**Product**
A teaching ballbot: a small robot that balances on a basketball and rolls it about.

**Who needs it, and why**
A university engineering department runs a semester course in control. Each pair of students builds, wires and programs one robot, then makes it balance. The parts must be easy to see, reach and explain.

**Goals**
- Roll the ball in any direction at 0.8 m/s on a level floor, and turn on the spot.
- Hold its balance at leans up to 5°.
- Stand unaided on a bench, off the ball, for programming and drive tests.
- Run for 1 hour on a charge at 56 W, from a 12 V supply.
- Show text to its builders and a colour signal to the class.

**Limits**
- Fits in a 360 mm circle and is at most 250 mm high on the bench.
- At most 2.5 kg without the ball.

**Loads and safety**
- A leash catches falls and pulls upward with 65 N.
- Any one drive may jam at its full peak torque without breaking the frame.
- The drives stop by themselves when the robot topples, jams or loses its commands. The computer stays on.

**Must fit**
- Basketball: 238.5 mm diameter, 0.6 kg.
- The course's single-board computer: 85 × 56 mm, M2.5 holes on 58 × 49 mm.
- Leash: 3.5 mm braided cord.

**Environment**
Dry classrooms and smooth floors.

**Volume and making**
- 50 a year, made by the department's teaching workshop.
- No moulds.
- Students assemble it with hand tools.

**Design reasoning**

**What the ball asks of the drives**

The robot will weigh about 2.2 kg, with its centre of mass about 170 mm above the ball's centre. At 5° of lean, gravity tips it with 2.2 × 9.81 × 0.17 × sin 5° = 0.32 N m. That moment, the floor speed and the grip of rubber on the ball size the drives. The frame has two other cases: a jammed wheel, and the leash pulling up with 65 N, which is three times the weight.

**Three wheels at 45°**

Three wheels always all touch a ball. A fourth would depend on exact alignment, and its motor and wheel add about 0.38 kg, which takes 2.2 kg past the 2.5 kg limit.

The wheels are bought 96 mm double-row omniwheels. Their centres lie 120 mm from the robot's axis, and they touch the ball about 46° from its top. There, a wheel's push has a lever of 83 mm for rolling and 86 mm for turning on the spot. At 60° from the top the robot would need a circle of about 380 mm, which is too wide. At 30° the turning lever falls to 60 mm.

The motors point inward and upward. Pointing outward, a motor's end would lie at least 193 mm from the axis and below the bench top. As built, the outermost rollers reach 160 mm, so the robot fits a 320 mm circle.

On the bench the wheels touch 94 mm from the axis. The edges of that support triangle are 47 mm out, enough to stand alone.

**Torque, speed and grip**

- **Need:** holding 5° of lean takes 0.32 / (1.5 × 0.083) = 2.6 N at the hardest-working wheel, or 0.12 N m on its shaft.
- **Grip:** each wheel presses on the ball with 21.6 / (3 × cos 46°) = 10 N. With a friction coefficient near 1 it slips at about 0.5 N m.
- **Motor:** a 12 V, 37 mm gearmotor with a 70:1 reducer gives 0.98 N m rated, 2.45 N m peak and 150 rpm free.
- **Speed:** 150 rpm on a 48 mm radius is 0.75 m/s at the rim. In the slowest direction, and on the wheels' inner rollers, which touch about 44° from the top, the ball then rolls at 0.75 / cos 44° = 1.04 m/s. At slip torque the motor still turns at about 119 rpm, or 0.83 m/s. A 100 rpm gearmotor would stop at 0.70 m/s.

The shaft runs in the gearbox's own bush, and the wheel's outer rollers overhang the boss by 32 mm. There the ball presses with 11 N across the shaft and 0.7 N along it, which bends the 6 mm shaft to (11 × 32 + 0.7 × 48) / 21 = 18 MPa, so I add no outer bearing. At peak torque the shaft twists to about 60 MPa, a little more over its flat. A bought clamping hub with two pinch screws grips the flat.

**A stack of decks**

A printed shell would hide the parts that the course is about, and it prints slowly. Flat decks on posts leave most of them in view. At 50 sets a year, laser-cut 4 mm acrylic needs no tooling. Only the base deck is polycarbonate, which has to be milled instead: a fall without the leash could crack acrylic there, and broken acrylic cuts hands.

- **Base deck:** 176 mm across, carrying the drives. The top of the ball comes within about 4 mm of its underside plane, so its middle is open over 80 mm.
- **Lower bay:** 87 mm high. The motors' upper ends stop about 9 mm under the middle deck. The control board sits between the drives, partly under the motors, on an acrylic tray, because its holes fall over the deck's opening. The computer hangs under the middle deck.
- **Battery bay:** 37 mm high. The 136 mm pack does not fit between the motors, so it lies above them. Pads of 5 mm lift the 25 mm pack over the thumb screws beneath it. The leash post's screws go in from below, with their nuts in 7 mm recesses in the post's foot; that leaves 37 − 30 − 3 = 4 mm under their smooth heads. Put in from above, they would end 2 mm above the pack. A 100 N push on the post bends the deck's middle strip by 100 × 100³ / (48 × 3,000 × 341) = 2 mm, and a tip could pierce a cell.

The posts are 6.35 mm aluminium bar, tapped M3 at the ends: six long ones in pairs between the drives, four short ones above and four under the tray. Thumb screws hold the upper decks.

**Holding the motors**

Each gearbox sits in a printed PETG mount that leans at 45°. It prints on its foot without supports. The outer wall is 3.5 mm thick, so M3 × 6 screws enter the gearbox by 2.5 mm, inside the 3 mm that it allows. Four M4 screws rise through the deck into heat-set inserts.

A jam at 2.45 N m tips the mount sideways with 2.45 × cos 45° = 1.73 N m. The inner screws, 50 mm apart, take that with 35 N. If one side of the deck's ring took it all, its weakest section, through a mount screw's hole and a tray post's hole, would see 1,730 / 107 = 16 MPa.

**Catching a fall**

The leash passes through a solid printed post at the middle of the top deck. With 65 N between posts 100 mm apart, and only the 64 mm strip between them counted, less two holes, the deck bends to 1,625 / 152 = 11 MPa.

The pack must not slide when the leash snaps tight. A printed cleat taped under it stands in a slot of the middle deck, and a strap holds it down.

**Power, signals and stopping**

The pack is lithium-ion, 6 Ah, with its own switch, protection and a 5 V outlet for the computer. Each motor has its own H-bridge, and the three share one current budget. All three together get 2.3 A each, falling to 1.4 A. Jack and fuse then carry at most 3 × 2.3 + 0.2 = 7.1 A, under their 8 A rating. The lasting draw of motors and computer is 3 × 1.4 A × 12 V + 6 W = 56 W.

The controller drops the bridges' wake line at 30° of lean, after 1 s of current without encoder counts, or after 0.2 s without a command. A drive switch, not modelled, on the control board does the same and leaves the computer on.

Each motor's power leads go to screw terminals and its four encoder wires to a keyed plug. The pack's two cords drop through a slot in the middle deck. A small display sits in a printed holder between the front posts, and a colour lamp stands on top.

**Building and servicing it**

The tray and control board go onto the base deck first, then the drives, while the terminals are open from above. Posts, display and the middle deck with its computer follow. Then come the pack, the top deck and, last, the wheels. The hubs must be clamped at equal depth, or the wheels no longer sit evenly round the ball.

**Check against the brief**

- **0.8 m/s in any direction:** to be tested. At 12 V it reaches 0.83 m/s even at slip torque, but at the pack's nominal 11.1 V only about 0.75 m/s there. Steady rolling needs much less torque, but even at 0.12 N m it takes 9.8 V: the drives' low-voltage limit must be set above that, or a faster gearmotor chosen. Turning on the spot: to be tested.
- **Balance at 5°:** to be tested; grip allows about four times the holding torque.
- **Stands on the bench:** met, on three wheels; the centre of mass lies near the axis, well inside the 47 mm.
- **1 hour at 56 W, 12 V:** met by calculation with a new pack, 11.1 V × 6 Ah = 67 Wh, or 1.2 hours. Once it has aged to 84% of that, it must be replaced.
- **Text and colour signal:** met, by display and lamp.
- **360 mm circle, 250 mm high:** met, 320 mm and 219 mm.
- **2.5 kg:** met by calculation. The estimate is 2.2 kg, and even with solid prints and all cables the parts add up to about 2.4 kg. The first robot must be weighed.
- **65 N on the leash:** top deck at 11 MPa; the whole path to be tested.
- **Jammed drive:** to be tested. The torque alone leaves shaft and deck at low stress, but the hub's clamp, the printed mount and the inserts' grip in it are not calculated, and must be before release.
- **Automatic stop:** to be tested.
- **Ball, computer and leash cord:** met; the ball clears the base deck's edge by 11 mm, the computer's holes are drawn at 58 × 49 mm, and the leash eye is 4.5 mm.
- **Dry classrooms, smooth floors:** met; nothing is sealed, and the ball needs only 0.32 / 0.119 = 2.7 N of grip on the floor, a tenth of its load.
- **50 a year, no moulds:** no moulds, met: parts are cut, turned or printed. The workshop's hours for 50 sets have to be worked out.
- **Hand assembly:** to be tested with a class. The inserts need a hot iron, so the workshop melts them in beforehand. The lamp's wires need no glue, as a strap ties them to a post.
- **Easy to see, reach and explain:** to be tested in the same class; the control board, partly under the motors, is the hardest to reach.

These weak spots remain:

- A fall without the leash can still damage the base deck. A 100 N knock under a wheel pulls each outer mount screw with about 100 × 32 / (2 × 17) = 94 N. The 12 mm washers spread it, but the leash is the real protection. Deck and inserts still have to be calculated for this pull. The upper decks are still acrylic: if the robot lands on its side, the top deck's edge hits the floor and can crack, and its pieces cut hands. Both upper decks must become polycarbonate too.
- There is no emergency stop button, only the pack's switch and the drive switch. A wheel can catch fingers, so this need is missed: the drive switch must become a latching push button on the top deck. Only 37 − 30 = 7 mm are free above the pack, so the button's place beside it and its wires' way down to the control board have to be worked out.
- The pack comes out only with the top deck off. If that proves too slow, its cleat and pads must be redrawn to let it out sideways.

The model below doesn't have the stop button or the polycarbonate upper decks yet. Both are to do next, before the release.

design.py (build123d, millimetres) builds the pieces and their assembly, and ends with product, the parts list, where each made piece names the folder of its shop programs. Its other words: bodies: what moves as one, the first standing still; joins: how the copies of a body hold; joints: a tree, each at 0 in the pose drawn; couples: gears, screws, belts and cables; rolls: how it runs on the floor; cables: drawn only; order: each copy with the way it comes from, and how far; show: about six seconds of the product at work; along: threaded on before the wire is fixed; yearly: how many are made in a year; spec: the ratings, loads, sizes and flows of such a product; drives: what moves each axis; balances: it walks, flies, swims or balances; unit: two parts of one bought reducer or screw. Part 1 of 2:

FILE: design.py
"""Ball-bot: a teaching robot that balances on a basketball on three driven omniwheels, standing on the table."""
from math import cos, radians, sin, sqrt, tan

from build123d import *


UP = (Align.CENTER, Align.CENTER, Align.MIN)
DOWN = (Align.CENTER, Align.CENTER, Align.MAX)
M25_CLEAR, M3_CLEAR, M4_CLEAR, M3_NUT_CLEAR = 3, 3.4, 4.5, 7

# Drives
DRIVES = {"rear": 90, "left": 210, "right": 330}  # azimuth of each shaft
WHEEL_TURN = {"rear": 32, "left": 32, "right": 48}
TILT = 45
WHEEL_R, WHEEL_Z = 120, 39.6  # wheel centres, from the robot's axis and from the table
MOTOR_FACE = 33  # from the wheel's centre along the shaft, alike on all three drives

# Decks and standoffs
DECK_T, DECK_D, TOP_D, BASE_HOLE = 4, 176, 158, 80
BASE_Z = 47
POST_D, POST_CHAMFER = 6.35, 0.3
LONG_L, SHORT_L = 87, 37
POST_THREAD, POST_CORE, POST_TAPPED, POST_DRILLED, THREAD_MOUTH = 3, 2.5, 8, 10, 0.4
TRAY_POST_L = 12
PAIR_R, PAIR_GAP, PAIRS = 71.5, 39, (30, 150, 270)
BAY_TURN = 30  # battery and computer lie along the left drive
SHORT_GRID = (64, 100)
FLOOR_Z = BASE_Z + DECK_T
MIDDLE_Z = FLOOR_Z + LONG_L
BAY_Z = MIDDLE_Z + DECK_T
TOP_Z = BAY_Z + SHORT_L
ROOF_Z = TOP_Z + DECK_T
SPARE_R, SPARE_D = 71, 4  # spare holes in the top deck, one over each drive
TOP_WINDOW, TOP_WINDOW_AT, TOP_HOLE_AT = (22, 16), (26, -12), (-32, -26)
CORD_SLOT, CORD_SLOT_AT = (24, 13), (0, 58)  # way for the battery's two cords
THUMB_SCREW_L, THUMB_HEAD_D, THUMB_HEAD_H, THUMB_FLUTES = 10, 9.5, 4, 24

# Gearmotor, 37D family: six M3 on a 31 circle, 6 mm D shaft 7 off centre
GEARBOX_D, GEARBOX_L, GEARBOX_OFF, GEARBOX_RING = 36.8, 24, 7, 31
GEARBOX_FRONT, GEARBOX_REAR, GEARBOX_WALL = 4, 2.5, 0.8
BOSS_D, BOSS_H = 12, 6.5
SHAFT_D, SHAFT_FLAT, SHAFT_OUT, SHAFT_FLAT_L = 6, 5.4, 22, 12
CAN_D, CAN_END, CAP_END, CAN_WALL = 34.8, 54.7, 70, 1.2
ROTOR_SHAFT, ARMATURE_D, ARMATURE_Z, ARMATURE_L = 3.2, 23, 30, 14
CLUSTERS = (((12.7, 7.4), 18.5, 14.5), ((15.8, -0.9), 14.5, 10.5), ((9.4, -6.9), 10.5, 4.5))  # pin, wheel's and pinion's level
ENCODER_Z, ENCODER_T = 56.5, 1.6
LEAD_WAY, LEAD_Z = 115, 60.5  # where the six leads leave the cap
CAN_BAND, CAP_RING, CAP_TAB, TAB_WAY, CATCH_WAY = 3, 1.8, (2.4, 1.6), 12, -35  # the cap's four tabs sit in the can's rim, between its four stakes
RATIO = 70

# Motor mount
MOUNT_R, MOUNT_T, MOUNT_FLARE = 22.5, 31, 15
MOUNT_WALL = 3.5  # keeps the motor screws' tips within the 3 mm that the 37D gearbox lets them enter
MOUNT_HEEL, MOUNT_CORNER, MOUNT_CHAMFER, MOUNT_PLAY = 62, 7, 1.5, 0.3
MOUNT_SCREWS = ((68, -25), (68, 25), (79, -13), (79, 13))
INSERT_KNURL, INSERT_ROOT, INSERT_PILOT = 6.3, 5.68, 5.5  # M4 heat-set insert: over its knurls' teeth, at their roots, and its pilot
INSERT_L, INSERT_BAND = 8, 2.4
INSERT_HOLE, INSERT_ROOM, INSERT_LEAD_IN = 5.6, 1.5, 0.4  # the teeth melt 0.35 a side into its wall
WASHER_D, WASHER_BORE, WASHER_T = 12, 4.3, 1  # ISO 7093 M4

# Omniwheel, 96 mm double row, as sold
WHEEL_D, ROLLERS, ROW_GAP = 96, 9, 11.5
ROLLER_D, ROLLER_L = 12, 19
PIN_R = (WHEEL_D - ROLLER_D) / 2
PIN_D, PIN_L, PIN_PLAY = 3, 26, 0.6
CORE_D, CORE_WAIST, CORE_WAIST_L, CORE_BORE, CORE_L = 7, 6, 8, 3.2, 19.4
POCKET_W, POCKET_R = 19.9, 35.5
LUG_R, LUG_H, LUG_ROUND, LUG_SEAM = 47, 4.8, 4.5, 0.2
WEB_T, RIM_R, DRAFT = 2.5, 33, 1.5
ROW_SCREW_R, ROW_SCREWS, WEB_HOLE_R, WEB_HOLE_D = 28, 3, 23, 11
PILOT_D, BOLT_GRID, BOLT_HOLE = 14, 16, 4.1  # four M4 on a 16 square round a 14 pilot
SPACER_D, SPACER_L = 31, ROW_GAP - 2 * WEB_T
PEG_R, PEG_D = 11.5, 3  # one peg of the spacer in each row sets the stagger
HUB_SEAT = ROW_GAP / 2 + WEB_T
WHEEL_SCREW_L, FLANGE_HEAD = 22, (9.4, 0.8, 7, 2.2)  # ISO 7380-2 M4: flange across and thick, dome across, height

# Clamping hub for a 6 mm D shaft, as sold
HUB_W, HUB_CORNER, HUB_FLANGE, HUB_H, HUB_LOBE = 24, 5, 7, 15, 6.6
HUB_JAWS = ((11, -5), (11, 12), (0, 12))  # half of the outline above the flange
HUB_FOOT = ((11, -5), (11, 2.5), (6.5, 2.5), (2.5, 6.5), (2.5, 12), (0, 12))  # half of the flange, without its four lobes
HUB_PILOT_D, HUB_PILOT_L, HUB_PILOT_CHAMFER = 13.9, 2, 0.5
HUB_SLIT, HUB_SLIT_FLOOR = 1, 1.5
HUB_BORE, HUB_BORE_FLAT, HUB_LEAD_IN = 6.02, 5.42, 0.3
HUB_HOLE_L = 8  # full thread through the flange, 2.5 past the wheel screws' tips
PINCH_X, PINCH_Z, PINCH_SEAT, PINCH_HEAD = 6.2, 10.6, 3, 7.4

# Board tray and control board
TRAY_POSTS, TRAY_NOSE, TRAY_EDGE = ((-49, -8), (49, -8), (30, 44), (-30, 44)), (0, -24), 6
TRAY_Z = FLOOR_Z + TRAY_POST_L
SPACER_AF, BOARD_SPACER_L, COMPUTER_SPACER_L = 5, 10, 12
BOARD_W, BOARD_D, BOARD_T, BOARD_CORNER, BOARD_HOLE = 90, 72, 1.6, 4, 2.7
BOARD_HOLES = ((-37, -13), (37, -13), (24, 31), (-24, 31))
BOARD_Z = TRAY_Z + DECK_T + BOARD_SPACER_L
BOARD_TOP = BOARD_Z + BOARD_T
PITCH, PIN_SQUARE, HEADER_H, HEADER_PIN, PLUG_H = 2.54, 0.64, 2.5, 6, 14
BRIDGES = {"rear": (-2, 24, -90), "left": (-10, -23, -90), "right": (14, -23, 90)}  # x, y and turn of each H-bridge, its terminal clear of the motor above
BRIDGE_H, TERMINAL_OFF, TERMINAL_PITCH, TERMINAL_WIRE_Z = 1.2, 13, 5, 3.5
ENCODER_HEADERS = {"rear": (-30, 12), "left": (-30, -4), "right": (-30, 4)}
KEYED_BASE, KEYED_WALL, KEYED_PLUG = (5.8, 3.2), (7.6, 1, 11.7), (10.7, 4.8, 12.8)  # KK 254 header and housing
MODULE_AT, MODULE_L, MODULE_W, MODULE_ROWS, SOCKET_H = (18.5, 2), 51, 21, 17.78, 8.5
MODULE_USB_Z = HEADER_H + 2.4
JACK_Y, JACK_AXIS, JACK_PEG = 28.5, 6.5, 3
JACK_SLOTS = ((12, 0, 3, 90), (6, 0, 2.3, 90), (5, -4.5, 2.5, 0), (5, 4.5, 2.5, 0))  # the jack's legs: behind its mouth, aside, length, turn
POWER_LAMP_AT, SPARE_HEADER_AT = (29, -33), (-11.5, -12.5)

# Computer: 85 x 56, M2.5 on 58 x 49; it hangs face down
COMPUTER_L, COMPUTER_W, COMPUTER_T, COMPUTER_SHIFT = 85, 56, 1.6, -3
COMPUTER_GRID, COMPUTER_GRID_X = (58, 49), -10
COMPUTER_Z = MIDDLE_Z - COMPUTER_SPACER_L - COMPUTER_T
USB_STACKS, USB_LEVELS, NETWORK_Y, SOCKET_FRONT = (-19, -1), (4, 12), 17.75, 45
USB_C_X, VIDEO_X = -31.3, (-16.5, -3)
GPIO_COLUMNS, JUMPER_COLUMNS, KEY_PIN = 20, 10, 14  # this spare ground pin is clipped off and its way in the plug is blanked

# Battery
BATTERY_L, BATTERY_W, BATTERY_H, BATTERY_SHIFT, BATTERY_WALL = 136, 80, 25, 7, 2
BATTERY_CORNER, BATTERY_EDGE, BATTERY_SEAM = 6, 1.5, 9.5
BATTERY_RIBS, BATTERY_RIB_PITCH, BATTERY_GROOVE = 7, 9, (1.5, 0.6)
BATTERY_DC, BATTERY_USB = (-25, 13.5), (22, 6.5)  # sockets in its end, across and up
SWITCH_X = -55  # in its rear side, clear of the cords
CELL_D, CELL_L, CELL_X = 18.4, 65, -9.5  # six 18650, 3S2P
PAD_T, PAD_SIZE, PAD_X = 5, (20, 36), (-30, 44)
CLEAT_SIZE, CLEAT_T = (48, 36), 3  # taped under the pack's middle, between the pads
TONGUE_L, TONGUE_W, TONGUE_IN, TONGUE_PLAY = 24, 12, 3.5, 0.5  # the cleat's tongue, and how deep it stands in the middle deck
STRAP_W, STRAP_T, STRAP_X = 20, 1.5, 1
BARREL_D, BARREL_L, PLUG_D, PLUG_L, PLUG_ELBOW, PLUG_TAIL = 5.5, 9.5, 10.5, 23, 17.5, 13  # 5.5 x 2.1 barrel plug
USB_A, USB_C, USB_MICRO = (12, 4.5, 9), (8.3, 2.5, 6.5), (6.9, 1.9, 5)  # shells: width, height, depth in the socket
USB_GRIP = 16

# Display and holder
OLED_W, OLED_H, OLED_T, OLED_TOP = 27.3, 27.8, 1.2, 31
GLASS_W, GLASS_H, GLASS_T, GLASS_DROP = 26.7, 19.3, 1.6, 4.5
OLED_PINS_DROP = 1.8
HOLDER_W, HOLDER_H, HOLDER_D, HOLDER_CORNER, HOLDER_BORE = 51, 29, 12, 4, 6.9
HOLDER_PANEL, WINDOW_W, WINDOW_Z, HOLDER_PLAY = 8, 24, 10.5, 0.25
RIB_D, RIB_TOP, RIB_LEAD_IN, RIB_CRUSH, SLEEVE_RIBS = 1.2, 25, 2, 0.04, 4  # crush ribs; printed holes close by another 0.05 to 0.1 a side
GROOVE_H, GROOVE_RIBS = 3.5, 17  # the board's foot stands in a groove, between two pairs of ribs this far apart

# Leash post, lamp and wraps
FOOT_L, FOOT_W, FOOT_T, FOOT_SCREWS, FOOT_SINK = 46, 20, 4, 34, 1
CONE_D, TIP_D, LEASH_POST_H = 18, 7, 27
EYE_D, EYE_Z, LEASH_D = 4.5, 7, 3.5
LAMP_WAY_D, LAMP_WAY_AT = 12, (3, -17)  # the lamp's plug passes through
LAMP_FOOT, LAMP_LEAN, LAMP_WAY, LAMP_SPIN = (1, -13, 20), 48, -50, 35
LAMP_PLUG, LAMP_KEY = (11, 3.5), (3, 0.7, 6)  # the header's tongue enters the plug one way round only
LAMP_L, LAMP_W, LAMP_T, LED_D, LED_H = 16, 14, 1, 8, 8
UPPER_WRAP_D, UPPER_WRAP_L, UPPER_WRAP_AT, UPPER_WRAP_Z, UPPER_WRAP_H = 17.5, 29, (-1, -6), 12.5, 10
LOWER_WRAP_D, LOWER_WRAP_L, LOWER_WRAP_H, LOWER_WRAP_DROP, LOWER_WAY = 15, 27, 18, 2, -10
TAPE_AT, TAPE_D, TAPE_L, CORD_D = (32, -45, 71.5), 11, 14, 4.5
KNOT_AT = (-110.5, 4, 138)
SLEEVE_AT, SLEEVE_WAY, SLEEVE_D, SLEEVE_L = (-46, -45, 132), (24, 0, 3), 6.4, 22
WIRE_D, WIRE_PITCH, USB_D = 1.3, 1.4, 3.5

PAIR_POINTS = [(Rot(0, 0, way) * Pos(PAIR_R, side * PAIR_GAP / 2)).position for way in PAIRS for side in (-1, 1)]
SHORT_POINTS = [(Rot(0, 0, BAY_TURN) * at).position for at in GridLocations(*SHORT_GRID, 2, 2)]
MOUNT_POINTS = [(Rot(0, 0, way) * Pos(*at)).position for way in DRIVES.values() for at in MOUNT_SCREWS]
COMPUTER_POINTS = [(Rot(0, 0, BAY_TURN) * Pos(COMPUTER_SHIFT + COMPUTER_GRID_X, 0) * at).position for at in GridLocations(*COMPUTER_GRID, 2, 2)]
FOOT_POINTS = [(Rot(0, 0, BAY_TURN) * Pos(side * FOOT_SCREWS / 2, 0)).position for side in (-1, 1)]
SWITCH_PLACE = Pos(SWITCH_X, BATTERY_W / 2, BATTERY_H / 2) * Rot(-90, 0, 0)  # on the battery
LAMP_PLACE = Pos(*LAMP_FOOT) * Rot(0, 0, LAMP_WAY) * Rot(0, LAMP_LEAN, 0) * Rot(0, 0, LAMP_SPIN - 90)  # on the top deck


# ---------------------------------------------------------------- decks
def make_base_deck():
    with BuildPart() as deck:
        with BuildSketch():
            Circle(DECK_D / 2)
            Circle(BASE_HOLE / 2, mode=Mode.SUBTRACT)
            with Locations(*MOUNT_POINTS):
                Circle(M4_CLEAR / 2, mode=Mode.SUBTRACT)
            with Locations(*PAIR_POINTS, *TRAY_POSTS):
                Circle(M3_CLEAR / 2, mode=Mode.SUBTRACT)
        extrude(amount=DECK_T)
    return deck.part


def make_middle_deck():
    with BuildPart() as deck:
        with BuildSketch():
            Circle(DECK_D / 2)
            with Locations(*PAIR_POINTS, *SHORT_POINTS):
                Circle(M3_CLEAR / 2, mode=Mode.SUBTRACT)
            with Locations(*COMPUTER_POINTS):
                Circle(M25_CLEAR / 2, mode=Mode.SUBTRACT)
            with Locations(Rot(0, 0, BAY_TURN)):
                with Locations(CORD_SLOT_AT):
                    SlotOverall(*CORD_SLOT, mode=Mode.SUBTRACT)
                with Locations((BATTERY_SHIFT, 0)):
                    SlotOverall(TONGUE_L + TONGUE_PLAY, TONGUE_W + TONGUE_PLAY, 90, mode=Mode.SUBTRACT)
                with Locations((STRAP_X, 0)), GridLocations(0, BATTERY_W + STRAP_T, 1, 2):
                    SlotCenterToCenter(STRAP_W, DECK_T, mode=Mode.SUBTRACT)  # strap slots
        extrude(amount=DECK_T)
    return deck.part


def make_top_deck():
    with BuildPart() as deck:
        with BuildSketch():
            Circle(TOP_D / 2)
            with Locations(*SHORT_POINTS, *FOOT_POINTS, TOP_HOLE_AT):
                Circle(M3_CLEAR / 2, mode=Mode.SUBTRACT)
            with PolarLocations(SPARE_R, 3, DRIVES["rear"]):
                Circle(SPARE_D / 2, mode=Mode.SUBTRACT)
            with Locations(LAMP_WAY_AT):
                Circle(LAMP_WAY_D / 2, mode=Mode.SUBTRACT)
            with Locations((TOP_WINDOW_AT[0], TOP_WINDOW_AT[1] - TOP_WINDOW[1] / 2)):
                RectangleRounded(*TOP_WINDOW, 3, mode=Mode.SUBTRACT)
        extrude(amount=DECK_T)
    return deck.part


def make_board_tray():
    with BuildPart() as tray:
        with BuildSketch():
            Polygon(TRAY_POSTS[0], TRAY_NOSE, *TRAY_POSTS[1:], align=None)
            offset(amount=TRAY_EDGE)
            with Locations(*TRAY_POSTS):
                Circle(M3_CLEAR / 2, mode=Mode.SUBTRACT)
            with Locations(*BOARD_HOLES):
                Circle(M25_CLEAR / 2, mode=Mode.SUBTRACT)
        extrude(amount=DECK_T)
    return tray.part


def standoff(length, blind=True):
    mouth = (POST_THREAD + THREAD_MOUTH) / 2
    with BuildPart() as post:
        Cylinder(POST_D / 2, length, align=UP)
        chamfer(post.edges().filter_by(GeomType.CIRCLE), POST_CHAMFER)
        with Locations(Pos(), Pos(0, 0, length) * Rot(180, 0, 0)):
            Cone(mouth, 0, mouth, align=UP, mode=Mode.SUBTRACT)
            Cylinder(POST_THREAD / 2, POST_TAPPED if blind else length, align=UP, mode=Mode.SUBTRACT)
            if blind:
                Cylinder(POST_CORE / 2, POST_DRILLED, align=UP, mode=Mode.SUBTRACT)
                with Locations((0, 0, POST_DRILLED)):
                    Cone(POST_CORE / 2, 0, POST_CORE / 2 / tan(radians(59)), align=UP, mode=Mode.SUBTRACT)  # the drill's point
    return post.part


def make_long_standoff():
    return standoff(LONG_L)


def make_short_standoff():
    return standoff(SHORT_L)


def make_tray_standoff():
    return standoff(TRAY_POST_L, blind=False)


# ---------------------------------------------------------------- printed pieces
def make_motor_mount():
    """Origin on the robot's axis at the base deck's top face, the drive along x."""
    lean, flare, skirt = radians(TILT), radians(MOUNT_FLARE), 60
    face = Plane((WHEEL_R - MOTOR_FACE * sin(lean), 0, WHEEL_Z + MOTOR_FACE * cos(lean) - FLOOR_Z), (cos(lean), 0, sin(lean)), (-sin(lean), 0, cos(lean)))
    x, y = GEARBOX_OFF + MOUNT_R * sin(flare), MOUNT_R * cos(flare)
    foot = (x - skirt, y + skirt * tan(flare))
    with BuildPart() as mount:
        with BuildSketch(face.offset(-MOUNT_WALL)):
            with BuildLine():
                ThreePointArc((x, -y), (GEARBOX_OFF + MOUNT_R, 0), (x, y))
                Polyline((x, y), foot, (foot[0], -foot[1]), (x, -y))
            make_face()
        extrude(amount=MOUNT_T)
        split(bisect_by=Plane.YZ.offset(MOUNT_HEEL))
        split(bisect_by=Plane.XY.offset(-2 * MOUNT_CORNER))
        heel = mount.faces().sort_by(Axis.X)[0]
        fillet([heel.edges().sort_by(Axis.Y)[k] for k in (0, -1)], MOUNT_CORNER)
        rims = mount.faces().filter_by(face).edges()
        chamfer(rims.filter_by(lambda edge: edge.bounding_box().max.Z > 0), MOUNT_CHAMFER)
        split(bisect_by=Plane.XY)
        with Locations(face):
            Cylinder((BOSS_D + MOUNT_PLAY) / 2, MOUNT_WALL, align=DOWN, mode=Mode.SUBTRACT)
            with Locations((GEARBOX_OFF, 0)):
                socket_r, socket_l = (GEARBOX_D + MOUNT_PLAY) / 2, MOUNT_T - MOUNT_WALL
                Cylinder(socket_r, socket_l, align=UP, mode=Mode.SUBTRACT)
                with Locations((0, 0, socket_l)):
                    Cone(socket_r, socket_r + 0.6, 0.6, align=DOWN, mode=Mode.SUBTRACT)  # lead-in
                with PolarLocations(GEARBOX_RING / 2, 6, 30):
                    Cylinder(M3_CLEAR / 2, MOUNT_WALL, align=DOWN, mode=Mode.SUBTRACT)
        with Locations(*MOUNT_SCREWS):
            Cylinder(INSERT_HOLE / 2, INSERT_L + INSERT_ROOM, align=UP, mode=Mode.SUBTRACT)
            Cone(INSERT_HOLE / 2 + INSERT_LEAD_IN, INSERT_HOLE / 2, INSERT_LEAD_IN, align=UP, mode=Mode.SUBTRACT)
    return mount.part


def make_display_holder():
    """Crush ribs grip the two standoffs, and the display's board by its side edges and by both faces of its foot; the glass is free."""
    sleeve, slot_z = (HOLDER_W - WINDOW_W) / 2, OLED_TOP - OLED_H
    with BuildPart() as holder:
        with BuildSketch() as plan:
            with GridLocations(HOLDER_W - sleeve, 0, 2, 1):
                RectangleRounded(sleeve, HOLDER_D, HOLDER_CORNER)
            Rectangle(PAIR_GAP, HOLDER_PANEL)
            fillet(plan.vertices().filter_by(lambda v: abs(abs(v.Y) - HOLDER_PANEL / 2) < 0.01), HOLDER_CORNER / 2)
        extrude(amount=HOLDER_H)
        chamfer(holder.edges().group_by(Axis.Z)[-1] + holder.edges().group_by(Axis.Z)[0], 0.5)
        with GridLocations(PAIR_GAP, 0, 2, 1):
            Cylinder(HOLDER_BORE / 2, HOLDER_H, align=UP, mode=Mode.SUBTRACT)
        with BuildSketch(Plane.XZ):
            with Locations((0, WINDOW_Z)):
                RectangleRounded(WINDOW_W, HOLDER_H, 1, align=(Align.CENTER, Align.MIN))
        extrude(amount=HOLDER_D, both=True, mode=Mode.SUBTRACT)
        for depth, z in ((OLED_T, slot_z), (OLED_T + GLASS_T, slot_z + GROOVE_H)):  # groove and slot for a 0.96 inch OLED module
            with Locations((0, -depth / 2, z)):
                Box(OLED_W + 2 * HOLDER_PLAY, depth + 2 * HOLDER_PLAY, HOLDER_H, align=UP, mode=Mode.SUBTRACT)
        with Locations((0, -OLED_T / 2, slot_z)), GridLocations(GROOVE_RIBS, OLED_T + RIB_D - 2 * RIB_CRUSH, 2, 2):
            Cylinder(RIB_D / 2, GROOVE_H - 1, align=UP)
            with Locations((0, 0, GROOVE_H - 1)):
                Cone(RIB_D / 2, RIB_D / 6, 1, align=UP)
        ribs = [Pos(side * PAIR_GAP / 2, 0) * at for side in (-1, 1) for at in PolarLocations((POST_D + RIB_D) / 2 - RIB_CRUSH, SLEEVE_RIBS, 45)]
        ribs += [Pos(side * ((OLED_W + RIB_D) / 2 - RIB_CRUSH), -OLED_T / 2) for side in (-1, 1)]
        with Locations(*ribs):
            Cone(RIB_D / 6, RIB_D / 2, RIB_LEAD_IN, align=UP)
            with Locations((0, 0, RIB_LEAD_IN)):
                Cylinder(RIB_D / 2, RIB_TOP - RIB_LEAD_IN, align=UP)
            with Locations((0, 0, RIB_TOP)):
                Cone(RIB_D / 2, RIB_D / 6, RIB_LEAD_IN, align=UP)
    return holder.part


def make_leash_post():
    with BuildPart() as post:
        with BuildSketch():
            SlotOverall(FOOT_L, FOOT_W, BAY_TURN)
        extrude(amount=FOOT_T)
        with Locations((0, 0, FOOT_T)):
            Cone(CONE_D / 2, TIP_D / 2, LEASH_POST_H - FOOT_T, align=UP)
            with Locations(*FOOT_POINTS):
                CounterBoreHole(M3_CLEAR / 2, M3_NUT_CLEAR / 2, FOOT_SINK)  # for the nuts: the screws' heads face the battery
        fillet(post.edges().sort_by(Axis.Z)[-1], 3)
        with Locations(Pos(0, 0, EYE_Z) * Rot(0, 90, 0)):
            Cylinder(EYE_D / 2, CONE_D, mode=Mode.SUBTRACT)
    return post.part


def make_battery_cleat():
    """Its face z = 0 is stuck to the pack with acrylic tape. The tongue keys the pack in the middle deck, and the strap holds it in."""
    with BuildPart() as cleat:
        with BuildSketch():
            RectangleRounded(*CLEAT_SIZE, 4)
        extrude(amount=CLEAT_T)
        with BuildSketch():
            SlotOverall(TONGUE_L, TONGUE_W, 90)
        extrude(amount=PAD_T + TONGUE_IN)
        fillet(cleat.faces().filter_by(Plane.XY).sort_by(Axis.Z)[1].inner_wires().edges(), 1.5)
        chamfer(cleat.edges().group_by(Axis.Z)[-1], 0.6)  # lead-in
    return cleat.part


def make_battery_pad():
    with BuildPart() as pad:
        with BuildSketch():
            RectangleRounded(*PAD_SIZE, 3)
        extrude(amount=PAD_T)
    return pad.part


# ---------------------------------------------------------------- bought: omniwheel and hub
def make_wheel_row():
    """Its two halves meet in a seam on z = 0 and trap nine pins."""
    slope = tan(radians(DRAFT))
    with BuildPart() as row:
        with BuildSketch(Plane.XZ) as section:
            bore = PILOT_D / 2
            Polygon((bore, 0), (LUG_R - LUG_SEAM, 0), (LUG_R, LUG_SEAM), (LUG_R - LUG_H * slope, LUG_H), (RIM_R, LUG_H), (RIM_R - 0.5, WEB_T), (bore + WEB_T * slope, WEB_T), align=None)
            fillet(section.vertices().group_by(Axis.Y)[-1].sort_by(Axis.X)[-1], LUG_ROUND)
            fillet(section.vertices().filter_by(lambda v: RIM_R - 1 < v.X < RIM_R + 1), 0.8)
        revolve(axis=Axis.Z)
        with BuildSketch():
            with PolarLocations(POCKET_R, ROLLERS):
                RectangleRounded(ROLLER_D + 2, POCKET_W, 0.8, align=(Align.MIN, Align.CENTER))
        extrude(amount=LUG_H + 0.5, taper=-DRAFT, mode=Mode.SUBTRACT)
        with PolarLocations(PIN_R, ROLLERS), Locations(Rot(90, 0, 0)):
            Cylinder(PIN_D / 2 + 0.02, PIN_L + PIN_PLAY, mode=Mode.SUBTRACT)
        with GridLocations(BOLT_GRID, BOLT_GRID, 2, 2):
            Cylinder(BOLT_HOLE / 2, WEB_T, align=UP, mode=Mode.SUBTRACT)
        with Locations((PEG_R, 0)):
            Cylinder(PEG_D / 2, WEB_T, align=UP, mode=Mode.SUBTRACT)
        with PolarLocations(ROW_SCREW_R, ROW_SCREWS, 60):
            Cone(M3_CLEAR / 2, M3_CLEAR / 2 + WEB_T * slope, WEB_T, align=UP, mode=Mode.SUBTRACT)
        with PolarLocations(WEB_HOLE_R, 2 * ROW_SCREWS, 30):
            Cone(WEB_HOLE_D / 2, WEB_HOLE_D / 2 + WEB_T * slope, WEB_T, align=UP, mode=Mode.SUBTRACT)
        mirror(about=Plane.XY)
    return row.part


def make_wheel_spacer():
    with BuildPart() as spacer:
        with BuildSketch():
            Circle(SPACER_D / 2)
            Circle(PILOT_D / 2, mode=Mode.SUBTRACT)
            with GridLocations(BOLT_GRID, BOLT_GRID, 2, 2):
                Circle(BOLT_HOLE / 2, mode=Mode.SUBTRACT)
        extrude(amount=SPACER_L)
        with Locations(Pos(PEG_R, 0) * Rot(180, 0, 0), Pos(-PEG_R, 0, SPACER_L)):
            Cylinder(PEG_D / 2, 2 * WEB_T - 0.5, align=UP)
    return spacer.part


CORE_OUTLINE = [(CORE_D / 2, -CORE_L / 2), (CORE_D / 2, -CORE_WAIST_L / 2 - 1), (CORE_WAIST / 2, -CORE_WAIST_L / 2),
                (CORE_WAIST / 2, CORE_WAIST_L / 2), (CORE_D / 2, CORE_WAIST_L / 2 + 1), (CORE_D / 2, CORE_L / 2)]  # the waist keys the rubber


def make_roller_core():
    with BuildPart() as core:
        with BuildSketch(Plane.XZ):
            Polygon((CORE_BORE / 2, -CORE_L / 2), *CORE_OUTLINE, (CORE_BORE / 2, CORE_L / 2), align=None)
        revolve(axis=Axis.Z)
    return core.part


def make_roller():
    """The barrel's outline is an arc of the wheel's circle."""
    end_r = sqrt((WHEEL_D / 2) ** 2 - (ROLLER_L / 2) ** 2) - PIN_R
    with BuildPart() as roller:
        with BuildSketch(Plane.XZ) as section:
            with BuildLine():
                ThreePointArc((end_r, -ROLLER_L / 2), (ROLLER_D / 2, 0), (end_r, ROLLER_L / 2))
                Polyline((end_r, -ROLLER_L / 2), (CORE_D / 2, -ROLLER_L / 2), *CORE_OUTLINE[1:-1], (CORE_D / 2, ROLLER_L / 2), (end_r, ROLLER_L / 2))
            make_face()
            fillet(section.vertices().group_by(Axis.X)[-1], 0.5)
        revolve(axis=Axis.Z)
    return roller.part


def pinch_place(turn):
    """A pinch screw's seat, z toward its head."""
    return Rot(0, 0, turn) * Pos(PINCH_X, -PINCH_SEAT, PINCH_Z) * Rot(90, 0, 0)


def make_hub():
    """The wheel bears on z = 0. Two opposed pinch screws draw the slit shut on the 6 mm D shaft."""
    with BuildPart() as hub:
        with BuildSketch():
            Polygon(*HUB_FOOT, *((-x, -y) for x, y in HUB_FOOT), align=None)
            for turn in (45, -45):
                SlotCenterToCenter(BOLT_GRID * sqrt(2), HUB_LOBE, turn)
        extrude(amount=HUB_FLANGE)
        with BuildSketch(Plane.XY.offset(HUB_FLANGE)) as jaws:
            Polygon(*HUB_JAWS, *((-x, -y) for x, y in HUB_JAWS), align=None)
            fillet(jaws.vertices().sort_by(lambda v: v.X * v.Y)[-2:], HUB_CORNER)
        extrude(amount=HUB_H - HUB_FLANGE)
        Cylinder(HUB_PILOT_D / 2, HUB_PILOT_L, align=DOWN)
        chamfer(hub.edges().sort_by(Axis.Z)[0], HUB_PILOT_CHAMFER)
        with BuildSketch():
            Circle(HUB_BORE / 2)
            with Locations((0, HUB_BORE_FLAT - HUB_BORE / 2)):
                Rectangle(HUB_BORE, HUB_BORE, align=(Align.CENTER, Align.MIN), mode=Mode.SUBTRACT)
        extrude(amount=HUB_H, both=True, mode=Mode.SUBTRACT)
        with Locations((0, 0, HUB_H)):
            Cone(HUB_BORE / 2 + HUB_LEAD_IN - 1, HUB_BORE / 2 + HUB_LEAD_IN, 1, align=DOWN, mode=Mode.SUBTRACT)
        with GridLocations(BOLT_GRID, BOLT_GRID, 2, 2):
            Cylinder(2, HUB_HOLE_L, align=UP, mode=Mode.SUBTRACT)
        with Locations(pinch_place(0), pinch_place(180)):
            Cylinder(PINCH_HEAD / 2, HUB_W, align=UP, mode=Mode.SUBTRACT)
            Cylinder(M4_CLEAR / 2, PINCH_SEAT, align=DOWN, mode=Mode.SUBTRACT)
            Cylinder(2, HUB_W, align=DOWN, mode=Mode.SUBTRACT)
        with Locations((0, 0, HUB_SLIT_FLOOR)):
            Box(HUB_W + 2, HUB_SLIT, HUB_H, align=UP, mode=Mode.SUBTRACT)
    return hub.part


# ---------------------------------------------------------------- control board
def make_control_board():
    with BuildPart() as board:
        with BuildSketch():
            RectangleRounded(BOARD_W, BOARD_D, BOARD_CORNER)
            with Locations(*BOARD_HOLES):
                Circle(BOARD_HOLE / 2, mode=Mode.SUBTRACT)
            for behind, aside, length, turn in JACK_SLOTS:
                with Locations((BOARD_W / 2 - behind, JACK_Y + aside)):
                    SlotOverall(length, 1, turn, mode=Mode.SUBTRACT)
            with Locations((BOARD_W / 2 - JACK_PEG, JACK_Y)):
                Circle(0.8, mode=Mode.SUBTRACT)
        extrude(amount=BOARD_T)
    return board.part


# ---------------------------------------------------------------- bought: gearmotor (face on z = 0, shaft along -z), its gears
def make_gearbox():
    with BuildPart() as box:
        with Locations((GEARBOX_OFF, 0)):
            Cylinder(GEARBOX_D / 2, GEARBOX_L, align=UP)
            with Locations((0, 0, GEARBOX_FRONT)):
                Cylinder(GEARBOX_D / 2 - GEARBOX_WALL, GEARBOX_L - GEARBOX_FRONT - GEARBOX_REAR, align=UP, mode=Mode.SUBTRACT)
            with Locations((0, 0, GEARBOX_L)):
                Cylinder(4, GEARBOX_REAR, align=DOWN, mode=Mode.SUBTRACT)
            with PolarLocations(GEARBOX_RING / 2, 6, 30):
                Cylinder(1.5, GEARBOX_FRONT, align=UP, mode=Mode.SUBTRACT)
        Cylinder(BOSS_D / 2, BOSS_H, align=DOWN)
        chamfer(box.edges().sort_by(Axis.Z)[0], 1)
        with Locations((0, 0, GEARBOX_FRONT)):
            Cylinder(SHAFT_D / 2 + 0.03, BOSS_H + GEARBOX_FRONT, align=DOWN, mode=Mode.SUBTRACT)  # bronze bush
    return box.part


def make_gear_clusters():
    with BuildPart() as gears:
        for at, wheel_z, pinion_z in CLUSTERS:
            with Locations((*at, GEARBOX_FRONT)):
                Cylinder(1, GEARBOX_L - GEARBOX_FRONT - GEARBOX_REAR, align=UP)
            with Locations((*at, wheel_z)):
                Cylinder(6.7, 2, align=UP)
                Cylinder(2.2, wheel_z - pinion_z, align=DOWN)
    return gears.part


def make_output_shaft():
    with BuildPart() as shaft:
        with Locations((0, 0, -SHAFT_OUT)):
            Cylinder(SHAFT_D / 2, SHAFT_OUT + GEARBOX_L - GEARBOX_REAR - 0.1, align=UP)
        chamfer(shaft.edges().sort_by(Axis.Z)[0], 0.5)
        with Locations((0, 0, GEARBOX_FRONT + 0.1)):
            Cylinder(9, 4, align=UP)  # output gear
        with Locations((0, 0, GEARBOX_L - GEARBOX_REAR - 0.1)):
            Cylinder(4.3, 3, align=DOWN)  # thrust collar
        with Locations((0, SHAFT_FLAT - SHAFT_D / 2, -SHAFT_OUT)):
            Box(SHAFT_D, SHAFT_D, SHAFT_FLAT_L, align=(Align.CENTER, Align.MIN, Align.MIN), mode=Mode.SUBTRACT)
    return shaft.part


def make_motor_can():
    with BuildPart() as can:
        with Locations((0, 0, GEARBOX_L)):
            Cylinder(CAN_D / 2, CAN_END - GEARBOX_L, align=UP)
            with Locations((0, 0, 2)):
                Cylinder(CAN_D / 2 - CAN_WALL, CAN_END - GEARBOX_L - 4, align=UP, mode=Mode.SUBTRACT)
        with BuildSketch(Plane.XY.offset(ARMATURE_Z - 1)):  # two ferrite magnets
            Circle(CAN_D / 2 - CAN_WALL)
            Circle(ARMATURE_D / 2 + 0.5, mode=Mode.SUBTRACT)
            Rectangle(CAN_D, 9, mode=Mode.SUBTRACT)
        extrude(amount=ARMATURE_L + 2)
        with Locations((0, 0, CAN_END - 2)), PolarLocations(9.6, 2):
            Box(12, 3, 4, align=DOWN)  # brushes
        with Locations((0, 0, CAN_END)):
            with PolarLocations(CAN_D / 2, 4, TAB_WAY + 45):
                Box(1.4, 4, 1.6, align=DOWN, mode=Mode.SUBTRACT)  # stakes
            with PolarLocations(CAN_D / 2, 4, TAB_WAY):
                Box(2 * CAN_WALL - 0.4, *CAP_TAB, align=DOWN, mode=Mode.SUBTRACT)
        with BuildSketch(Plane.XY.offset(CAN_END - CAN_BAND)):  # the end plate's seat
            Circle(CAN_D)
            Circle(CAN_D / 2 - 0.15, mode=Mode.SUBTRACT)
        extrude(amount=0.3, mode=Mode.SUBTRACT)
        Cylinder(ROTOR_SHAFT / 2 + 0.03, CAP_END, align=UP, mode=Mode.SUBTRACT)
    return can.part


def make_motor_rotor():
    with BuildPart() as rotor:
        for diameter, start, length in ((ROTOR_SHAFT, 18, 46), (5, 18, 5.9), (ARMATURE_D - 5, ARMATURE_Z - 3, ARMATURE_L + 6), (ARMATURE_D, ARMATURE_Z, ARMATURE_L),
                                        (7, ARMATURE_Z + ARMATURE_L, 8.6), (14, ENCODER_Z + 3, 3.5)):  # shaft, pinion, windings, stack, commutator, magnet disc
            with Locations((0, 0, start)):
                Cylinder(diameter / 2, length, align=UP)
    return rotor.part


def make_encoder_board():
    with BuildPart() as board:
        with Locations((0, 0, ENCODER_Z)):
            Cylinder(CAN_D / 2 - CAN_WALL - 0.2, ENCODER_T, align=UP)
            Cylinder(3, ENCODER_T, align=UP, mode=Mode.SUBTRACT)
            with PolarLocations(12, 2):
                Box(0.5, 3, ENCODER_Z - CAN_END, align=DOWN)  # motor terminals
            with PolarLocations(8.5, 2, 225, 180):
                Box(1.5, 4, 6, align=UP)  # Hall sensors
            with PolarLocations(10.5, 1, LEAD_WAY):
                Box(3, 6.5, 6, align=UP)  # lead pads
    return board.part


def make_encoder_cap():
    with BuildPart() as cap:
        with Locations((0, 0, CAN_END)):
            Cylinder(CAN_D / 2, CAP_END - CAN_END, align=UP)
            fillet(cap.edges().sort_by(Axis.Z)[-1], 1.5)
            Cylinder(CAN_D / 2 + 0.3, CAP_RING, align=UP)
            with PolarLocations(CAN_D / 2 - 0.4, 2, CATCH_WAY):
                Box(1.6, 7, 12, align=UP)  # catches
            with Locations(Rot(0, 0, LEAD_WAY - 35)):
                Cylinder(CAN_D / 2 + 0.5, 7, arc_size=50, align=(None, None, Align.MIN))  # frame of the leads' outlet
            with PolarLocations(CAN_D / 2 - 0.4, 4, TAB_WAY):
                Box(0.8, *CAP_TAB, align=DOWN)
            Cylinder(CAN_D / 2 - CAN_WALL, CAP_END - CAN_END - CAN_WALL, align=UP, mode=Mode.SUBTRACT)
        with Locations((0, 0, LEAD_Z)), PolarLocations(CAN_D / 2 - 1, 1, LEAD_WAY):
            Box(5, 7, 5.5, mode=Mode.SUBTRACT)
    return cap.part


# ---------------------------------------------------------------- bought: boards' parts, plugs and fasteners
def make_thumb_screw():
    """A knurled plastic knob on a socket screw."""
    with BuildPart() as screw:
        Cylinder(THUMB_HEAD_D / 2, THUMB_HEAD_H, align=UP)
        Cylinder(POST_THREAD / 2, THUMB_SCREW_L, align=DOWN)
        chamfer([screw.edges().sort_by(Axis.Z)[k] for k in (0, -1)], 0.3)
        with PolarLocations(THUMB_HEAD_D / 2, THUMB_FLUTES):
            Box(0.35, 0.35, THUMB_HEAD_H, rotation=(0, 0, 45), align=UP, mode=Mode.SUBTRACT)
        with BuildSketch(Plane.XY.offset(THUMB_HEAD_H)):
            RegularPolygon(1.25, 6, major_radius=False)
        extrude(amount=-2, mode=Mode.SUBTRACT)
    return screw.part


def make_cap_screw(d, length):
    """ISO 4762."""
    head_d, key = {2.5: (4.5, 2), 3: (5.5, 2.5), 4: (7, 3)}[d]
    with BuildPart() as screw:
        Cylinder(head_d / 2, d, align=UP)
        Cylinder(d / 2, length, align=DOWN)
        chamfer([screw.edges().sort_by(Axis.Z)[k] for k in (0, -1)], d / 10)
        with BuildSketch(Plane.XY.offset(d)):
            RegularPolygon(key / 2, 6, major_radius=False)
        extrude(amount=-0.55 * d, mode=Mode.SUBTRACT)
    return screw.part


def make_wheel_screw():
    """ISO 7380-2 M4: its flange spreads the load on the wheel's nylon."""
    flange_d, flange_t, dome_d, height = FLANGE_HEAD
    with BuildPart() as screw:
        with BuildSketch(Plane.XZ):
            with BuildLine():
                Polyline((1.8, height), (0, height), (0, 0), (flange_d / 2, 0), (flange_d / 2, flange_t), (dome_d / 2, flange_t))
                RadiusArc((1.8, height), (dome_d / 2, flange_t), dome_d / 2)
            make_face()
        revolve(axis=Axis.Z)
        Cylinder(2, WHEEL_SCREW_L, align=DOWN)
        chamfer(screw.edges().sort_by(Axis.Z)[0], 0.4)
        with BuildSketch(Plane.XY.offset(height)):
            RegularPolygon(1.25, 6, major_radius=False)
        extrude(amount=-1.5, mode=Mode.SUBTRACT)
    return screw.part


def make_washer():
    with BuildPart() as washer:
        Cylinder(WASHER_D / 2, WASHER_T, align=UP)
        Cylinder(WASHER_BORE / 2, WASHER_T, align=UP, mode=Mode.SUBTRACT)
    return washer.part


def make_lock_nut():
    """ISO 10511 M3."""
    with BuildPart() as nut:
        with BuildSketch():
            RegularPolygon(5.5 / 2, 6, major_radius=False)
        extrude(amount=2.4)
        Cylinder(2.6, 4, align=UP)
        chamfer(nut.edges().sort_by(Axis.Z)[-1], 0.4)
        Cylinder(1.5, 4, align=UP, mode=Mode.SUBTRACT)
    return nut.part


def make_insert():
    with BuildPart() as insert:
        Cylinder(INSERT_PILOT / 2, INSERT_L, align=DOWN)
        with Locations((0, 0, 0), (0, 0, -INSERT_L / 2)):
            Cylinder(INSERT_ROOT / 2, INSERT_BAND, align=DOWN)
        Cylinder(2, INSERT_L, align=DOWN, mode=Mode.SUBTRACT)
    return insert.part


def make_roller_pin():
    with BuildPart() as pin:
        Cylinder(PIN_D / 2, PIN_L, align=UP)
        chamfer(pin.edges().filter_by(GeomType.CIRCLE), 0.3)
    return pin.part


def make_hexagon_spacer(length):
    with BuildPart() as spacer:
        with BuildSketch():
            RegularPolygon(SPACER_AF / 2, 6, major_radius=False)
            Circle(1.25, mode=Mode.SUBTRACT)
        extrude(amount=length)
    return spacer.part


def make_pin_header(columns, rows):
    with BuildPart() as header:
        Box(columns * PITCH, rows * PITCH, HEADER_H, align=UP)
        with GridLocations(PITCH, PITCH, columns, rows):
            Box(PIN_SQUARE, PIN_SQUARE, HEADER_H + HEADER_PIN, align=UP)
    return header.part


def make_header_strip(columns, rows):
    with BuildPart() as strip:
        Box(columns * PITCH, rows * PITCH, HEADER_H, align=UP)
        with GridLocations(PITCH, PITCH, columns, rows):
            Box(PIN_SQUARE, PIN_SQUARE, HEADER_H, align=UP, mode=Mode.SUBTRACT)
    return strip.part


def pin_at(number, columns):
    """Pin 1 lies at -x, the odd pins at -y."""
    return ((number - 1) // 2 - (columns - 1) / 2) * PITCH, PITCH / 2 * (-1) ** number


def make_header_pins():
    with BuildPart() as pins:
        with GridLocations(PITCH, PITCH, GPIO_COLUMNS, 2):
            Box(PIN_SQUARE, PIN_SQUARE, HEADER_H + HEADER_PIN, align=UP)
        with Locations((*pin_at(KEY_PIN, GPIO_COLUMNS), HEADER_H)):
            Box(PITCH, PITCH, HEADER_PIN, align=UP, mode=Mode.SUBTRACT)
    return pins.part


def make_jumper_plug():
    """One housing for the display's and the lamp's wires; turned round or a column off, its blanked way meets a pin."""
    with BuildPart() as plug:
        Box(JUMPER_COLUMNS * PITCH - 0.1, 2 * PITCH - 0.1, PLUG_H, align=UP)
        with Locations(*(pin_at(number, JUMPER_COLUMNS) for number in range(1, 2 * JUMPER_COLUMNS + 1) if number != KEY_PIN)):
            Box(PIN_SQUARE, PIN_SQUARE, HEADER_PIN + 0.5, align=UP, mode=Mode.SUBTRACT)
    return plug.part


def make_keyed_header():
    with BuildPart() as header:
        Box(4 * PITCH, *KEYED_BASE, align=UP)
        with Locations((0, -KEYED_BASE[0] / 2)):
            Box(*KEYED_WALL, align=(Align.CENTER, Align.MIN, Align.MIN))
        with GridLocations(PITCH, 0, 4, 1):
            Box(PIN_SQUARE, PIN_SQUARE, KEYED_WALL[2] - 1, align=UP)
    return header.part


def make_keyed_plug():
    """Its two ribs pass either side of the header's wall, one way round only."""
    with BuildPart() as plug:
        with Locations((0, KEYED_WALL[1] - KEYED_BASE[0] / 2)):
            Box(*KEYED_PLUG, align=(Align.CENTER, Align.MIN, Align.MIN))
            with GridLocations(KEYED_WALL[0] + 1.4, 0, 2, 1):
                Box(1, KEYED_WALL[1], 7, align=(Align.CENTER, Align.MAX, Align.MIN))
        with GridLocations(PITCH, 0, 4, 1):
            Box(PIN_SQUARE, PIN_SQUARE, 8, align=UP, mode=Mode.SUBTRACT)
    return plug.part


def make_bridge_chip():
    with BuildPart() as chip:
        Box(4.4, 5, BRIDGE_H, align=UP)
        with GridLocations(0, 0.65, 1, 8):
            Box(6.4, 0.25, 0.6, align=UP)
    return chip.part


def make_heat_sink():
    with BuildPart() as sink:
        Box(9, 9, 5, align=UP)
        with Locations((0, 0, 1.2)), GridLocations(0, 2, 1, 4):
            Box(9, 1.1, 5, align=UP, mode=Mode.SUBTRACT)
    return sink.part


def make_motor_terminal():
    with BuildPart() as terminal:
        Box(10.5, 7.8, 10, align=UP)
        chamfer(terminal.edges().group_by(Axis.Z)[-1].filter_by(Axis.X), 1.2)
        with GridLocations(TERMINAL_PITCH, 0, 2, 1):
            with Locations((0, 0, 10)):
                Cylinder(1.8, 2, align=DOWN, mode=Mode.SUBTRACT)
            with Locations((0, -3.9, TERMINAL_WIRE_Z)):
                Box(3, 6, 3, mode=Mode.SUBTRACT)
    return terminal.part


def make_power_jack():
    """Its mouth lies on x = 0 and faces +x."""
    with BuildPart() as jack:
        Box(13, 10, 11, align=(Align.MAX, Align.CENTER, Align.MIN))
        with Locations(Pos(0, 0, JACK_AXIS) * Rot(0, 90, 0)):
            Cylinder(BARREL_D / 2, BARREL_L + 0.5, align=DOWN, mode=Mode.SUBTRACT)
    return jack.part


def make_power_plug():
    with BuildPart() as plug:
        Cylinder(PLUG_D / 2, PLUG_L, align=UP)
        fillet(plug.edges().sort_by(Axis.Z)[-1], 2)
        Cylinder(BARREL_D / 2, BARREL_L, align=DOWN)
        with Locations(Pos(0, 0, PLUG_ELBOW) * Rot(-90, 0, 0)):
            Cone(4, 3, PLUG_TAIL, align=UP)
    return plug.part


def make_usb_plug(shell):
    width, height, depth = shell
    with BuildPart() as plug:
        Box(width + 3, height + 3, USB_GRIP, align=UP)
        fillet(plug.edges().filter_by(Axis.Z), 1.5)
        Box(width, height, depth, align=DOWN)
    return plug.part


def make_module_socket():
    with BuildPart() as socket:
        Box(20 * PITCH, PITCH, SOCKET_H, align=UP)
        with Locations((0, 0, SOCKET_H)), GridLocations(PITCH, 0, 20, 1):
            Box(PIN_SQUARE, PIN_SQUARE, HEADER_PIN + 0.5, align=DOWN, mode=Mode.SUBTRACT)
    return socket.part


def make_controller_module():
    """Its headers' bodies stand on z = 0."""
    with BuildPart() as module:
        with GridLocations(0, MODULE_ROWS, 1, 2):
            Box(20 * PITCH, PITCH, HEADER_H, align=UP)
        with Locations((0, 0, -HEADER_PIN)), GridLocations(PITCH, MODULE_ROWS, 20, 2):
            Box(PIN_SQUARE, PIN_SQUARE, HEADER_PIN + HEADER_H + 2.5, align=UP)
        with Locations((0, 0, HEADER_H)):
            Box(MODULE_L, MODULE_W, 1, align=UP)
            Box(7, 7, 2, align=UP)
        with Locations(Pos(MODULE_L / 2 + 1, 0, MODULE_USB_Z)):
            Box(6, 8, 2.8, align=(Align.MAX, Align.CENTER, Align.CENTER))
            Box(USB_MICRO[2] + 0.2, *USB_MICRO[:2], align=(Align.MAX, Align.CENTER, Align.CENTER), mode=Mode.SUBTRACT)
    return module.part


def make_power_lamp():
    with BuildPart() as lamp:
        Box(3.2, 2.7, 1.9, align=UP)
    return lamp.part


def make_computer():
    """Its parts stand on z = 0."""
    with BuildPart() as computer:
        with BuildSketch():
            RectangleRounded(COMPUTER_L, COMPUTER_W, 3)
            with Locations((COMPUTER_GRID_X, 0)), GridLocations(*COMPUTER_GRID, 2, 2):
                Circle(BOARD_HOLE / 2, mode=Mode.SUBTRACT)
        extrude(amount=-COMPUTER_T)
        for at, size in (((-13, 4), (15, 15, 2.4)), ((3, 4), (10, 15, 1)), ((-30, 13), (11, 13, 1.6)), ((17, -4), (8, 8, 1))):  # processor, memory, radio, USB hub
            with Locations(at):
                Box(*size, align=UP)
        with Locations((0, 0, -COMPUTER_T)):
            with Locations((-COMPUTER_L / 2 + 5, 0)):
                Box(14, 12, 1.4, align=DOWN)  # memory card
            with Locations((COMPUTER_GRID_X, COMPUTER_GRID[1] / 2)), GridLocations(PITCH, PITCH, GPIO_COLUMNS, 2):
                Box(1, 1, 1.2, align=DOWN)  # header's solder joints
    return computer.part

def make_computer_sockets():
    with BuildPart() as sockets:
        edge = (Align.MAX, Align.CENTER, Align.MIN)
        with Locations((SOCKET_FRONT, NETWORK_Y)):
            Box(21.5, 16, 13.5, align=edge)
            with Locations((0, 0, 3)):
                Box(14, 12, 8.5, align=edge, mode=Mode.SUBTRACT)
        with Locations(*((SOCKET_FRONT, y) for y in USB_STACKS)):
            Box(17.5, 14.5, 16, align=edge)
            with Locations(*((0, 0, z) for z in USB_LEVELS)):
                Box(USB_A[2] + 0.5, *USB_A[:2], align=(Align.MAX, Align.CENTER, Align.CENTER), mode=Mode.SUBTRACT)
        with Locations(*((x, -COMPUTER_W / 2 - 1, 1.6) for x in (USB_C_X, *VIDEO_X))):
            Box(9, 7.5, 3.2, align=(Align.CENTER, Align.MIN, Align.CENTER))
            Box(USB_C[0], USB_C[2] + 0.2, USB_C[1], align=(Align.CENTER, Align.MIN, Align.CENTER), mode=Mode.SUBTRACT)
    return sockets.part


def make_display():
    """Origin at the middle of its top edge, on the board's back; it faces -y."""
    with BuildPart() as display:
        with BuildSketch(Plane.XZ):
            RectangleRounded(OLED_W, OLED_H, 1, align=(Align.CENTER, Align.MAX))
            with Locations((0, -OLED_H / 2)), GridLocations(OLED_W - 5, OLED_H - 4.5, 2, 2):
                Circle(1.1, mode=Mode.SUBTRACT)
        extrude(amount=OLED_T)
        with Locations(Pos(0, 0, -OLED_PINS_DROP) * Rot(-90, 0, 0)):
            add(make_keyed_header())
            with GridLocations(PITCH, 0, 4, 1):
                Cylinder(0.7, OLED_T + 0.8, align=DOWN)
    return display.part


def make_display_glass():
    with BuildPart() as glass:
        with Locations((0, -OLED_T, -GLASS_DROP)):
            Box(GLASS_W, GLASS_T, GLASS_H, align=(Align.CENTER, Align.MAX, Align.MAX))
    return glass.part


LAMP_Z = PLUG_H + HEADER_H


def make_lamp_plug():
    """Its wires leave at z = 0."""
    with BuildPart() as plug:
        with BuildSketch():
            RectangleRounded(*LAMP_PLUG, 1.2)
        extrude(amount=PLUG_H)
        with Locations((0, 0, PLUG_H)), GridLocations(PITCH, 0, 4, 1):
            Box(PIN_SQUARE, PIN_SQUARE, HEADER_PIN + 0.5, align=DOWN, mode=Mode.SUBTRACT)
        with Locations((0, PITCH / 2, PLUG_H)):
            Box(LAMP_KEY[0] + 0.2, LAMP_KEY[1] + 0.2, LAMP_KEY[2] + 0.5, align=DOWN, mode=Mode.SUBTRACT)
    return plug.part


def make_lamp_board():
    with BuildPart() as board:
        with Locations((0, -1.8, LAMP_Z)):
            Box(LAMP_W, LAMP_L, LAMP_T, align=(Align.CENTER, Align.MIN, Align.MIN))
        with Locations((0, 0, LAMP_Z)):
            Box(4 * PITCH, PITCH, HEADER_H, align=DOWN)
        with Locations((0, PITCH / 2, PLUG_H - LAMP_KEY[2])):
            Box(*LAMP_KEY[:2], LAMP_KEY[2] + HEADER_H, align=UP)
        with Locations((0, 2.6, LAMP_Z + LAMP_T)), GridLocations(3, 0, 4, 1):
            Box(1.6, 0.8, 0.5, align=UP)  # resistors
        with Locations((0, 0, PLUG_H - HEADER_PIN)), GridLocations(PITCH, 0, 4, 1):
            Box(PIN_SQUARE, PIN_SQUARE, HEADER_PIN + HEADER_H + LAMP_T + 2, align=UP)
    return board.part


def make_lamp_led():
    with BuildPart() as led:
        with Locations((0, LAMP_L / 2 + 1, LAMP_Z + LAMP_T)):
            Cylinder(LED_D / 2, LED_H, align=UP)
            fillet(led.edges().sort_by(Axis.Z)[-1], LED_D / 2 - 0.3)
            Cylinder(LED_D / 2 + 0.7, 2, align=UP)
    return led.part


# ---------------------------------------------------------------- bought: battery, straps and wraps
def make_battery_case():
    with BuildPart() as case:
        with BuildSketch():
            RectangleRounded(BATTERY_L, BATTERY_W, BATTERY_CORNER)
        extrude(amount=BATTERY_H)
        fillet(case.edges().filter_by(Plane.XY), BATTERY_EDGE)
        with BuildSketch(Plane.XY.offset(BATTERY_SEAM)):
            Rectangle(BATTERY_L + 2, BATTERY_W + 2)
            RectangleRounded(BATTERY_L - 0.8, BATTERY_W - 0.8, BATTERY_CORNER - 0.4, mode=Mode.SUBTRACT)
        extrude(amount=0.25, both=True, mode=Mode.SUBTRACT)
        width, depth = BATTERY_GROOVE
        with BuildSketch(*(Plane.YZ.offset((k - (BATTERY_RIBS - 1) / 2) * BATTERY_RIB_PITCH) for k in range(BATTERY_RIBS))):  # grip grooves, all round
            with Locations((0, BATTERY_H / 2)):
                Rectangle(BATTERY_W + 2, BATTERY_H + 2)
                RectangleRounded(BATTERY_W - 2 * depth, BATTERY_H - 2 * depth, BATTERY_EDGE, mode=Mode.SUBTRACT)
        extrude(amount=width / 2, both=True, mode=Mode.SUBTRACT)
        with BuildSketch(Plane.XY.offset(BATTERY_WALL)):
            RectangleRounded(BATTERY_L - 2 * BATTERY_WALL, BATTERY_W - 2 * BATTERY_WALL, BATTERY_CORNER - BATTERY_WALL)
        extrude(amount=BATTERY_H - 2 * BATTERY_WALL, mode=Mode.SUBTRACT)
        with Locations(Plane.YZ.offset(BATTERY_L / 2 - 0.5)):
            with Locations(BATTERY_DC):
                Box(10, 10, 11, align=DOWN)
            with Locations(BATTERY_USB):
                Box(15, 7.5, 11, align=DOWN)
        with Locations(Plane.YZ.offset(BATTERY_L / 2)):
            with Locations(BATTERY_DC):
                Cylinder(BARREL_D / 2, BARREL_L + 0.5, align=DOWN, mode=Mode.SUBTRACT)
            with Locations(BATTERY_USB):
                Box(*USB_A[:2], USB_A[2] + 0.5, align=DOWN, mode=Mode.SUBTRACT)
        with Locations(SWITCH_PLACE):
            Box(13, 8.5, BATTERY_WALL, align=DOWN, mode=Mode.SUBTRACT)
    return case.part


def make_battery_switch():
    with BuildPart() as switch:
        with Locations(SWITCH_PLACE):
            Box(13, 8.5, 7, align=DOWN)
            Box(15, 10.5, 1.5, align=UP)
            with Locations(Pos(0, 0, 1.5) * Rot(0, 12, 0)):
                Box(10, 6.5, 3)  # rocker
    return switch.part


def make_battery_cells():
    with BuildPart() as cells:
        with Locations((CELL_X, 0, BATTERY_WALL + CELL_D / 2)):
            with GridLocations(CELL_D + 0.2, 0, 6, 1), Locations(Rot(90, 0, 0)):
                Cylinder(CELL_D / 2, CELL_L)
            with GridLocations(0, CELL_L, 1, 2):
                Box(5 * CELL_D + 8, 0.6, 7)  # nickel strips
    return cells.part


def make_battery_board():
    with BuildPart() as board:
        with Locations((BATTERY_L / 2 - 18, 0, BATTERY_WALL)):
            Box(1.6, BATTERY_W - 10, BATTERY_H - 2 * BATTERY_WALL, align=UP)
            with Locations((1.8, 0, 6)), GridLocations(0, 12, 1, 5):
                Box(2, 6, 7, align=UP)
    return board.part


def make_battery_strap():
    """Round the battery and the middle deck, whose underside is z = 0."""
    height = DECK_T + PAD_T + BATTERY_H
    with BuildPart() as strap:
        with BuildSketch(Plane.YZ):
            with Locations((0, height / 2)):
                RectangleRounded(BATTERY_W + 2 * STRAP_T, height + 2 * STRAP_T, 1.4 + STRAP_T)
                RectangleRounded(BATTERY_W, height, 1.4, mode=Mode.SUBTRACT)
        extrude(amount=STRAP_W / 2, both=True)
    return strap.part


def make_lower_wrap():
    """One turn round the front short standoff, at the origin, and one round the lamp's wires."""
    with BuildPart() as wrap:
        with BuildSketch():
            with Locations(((LOWER_WRAP_D - LOWER_WRAP_L) / 2, 0)):
                SlotOverall(LOWER_WRAP_L, LOWER_WRAP_D)
                SlotOverall(LOWER_WRAP_L - 2 * STRAP_T, LOWER_WRAP_D - 2 * STRAP_T, mode=Mode.SUBTRACT)
            Rectangle(STRAP_T, LOWER_WRAP_D - STRAP_T)
            Circle(POST_D / 2 + STRAP_T)
            Circle(POST_D / 2, mode=Mode.SUBTRACT)
        extrude(amount=-LOWER_WRAP_H)
        with Locations((LOWER_WAY, 0)):
            Box(10, LOWER_WRAP_D, 8, align=(Align.CENTER, Align.MIN, Align.MAX), mode=Mode.SUBTRACT)
    return wrap.part


def make_upper_wrap():
    """One turn round the leash post, at the origin, one round the foot of the lamp's plug, and one round both."""
    post_r = lambda z: CONE_D / 2 - (CONE_D - TIP_D) / 2 * (z - FOOT_T) / (LEASH_POST_H - FOOT_T)
    lower, upper = post_r(UPPER_WRAP_Z), post_r(UPPER_WRAP_Z + UPPER_WRAP_H)
    with BuildPart() as wrap:
        with BuildSketch(Plane.XY.offset(UPPER_WRAP_Z)):
            with Locations(UPPER_WRAP_AT):
                SlotOverall(UPPER_WRAP_L, UPPER_WRAP_D, rotation=90)
                SlotOverall(UPPER_WRAP_L - 2 * STRAP_T, UPPER_WRAP_D - 2 * STRAP_T, rotation=90, mode=Mode.SUBTRACT)
        extrude(amount=UPPER_WRAP_H)
        with Locations((0, 0, UPPER_WRAP_Z)):
            Cone(lower + STRAP_T, upper + STRAP_T, UPPER_WRAP_H, align=UP)
        with BuildSketch(Plane(LAMP_PLACE)):
            RectangleRounded(LAMP_PLUG[0] + 2 * STRAP_T, LAMP_PLUG[1] + 2 * STRAP_T, 1.2 + STRAP_T)
        extrude(amount=3.5)
        with BuildSketch(Plane(LAMP_PLACE)):
            RectangleRounded(*LAMP_PLUG, 1.2)
        extrude(amount=PLUG_H, mode=Mode.SUBTRACT)
        with Locations((0, 0, UPPER_WRAP_Z)):
            Cone(lower, upper, UPPER_WRAP_H, align=UP, mode=Mode.SUBTRACT)
    return wrap.part
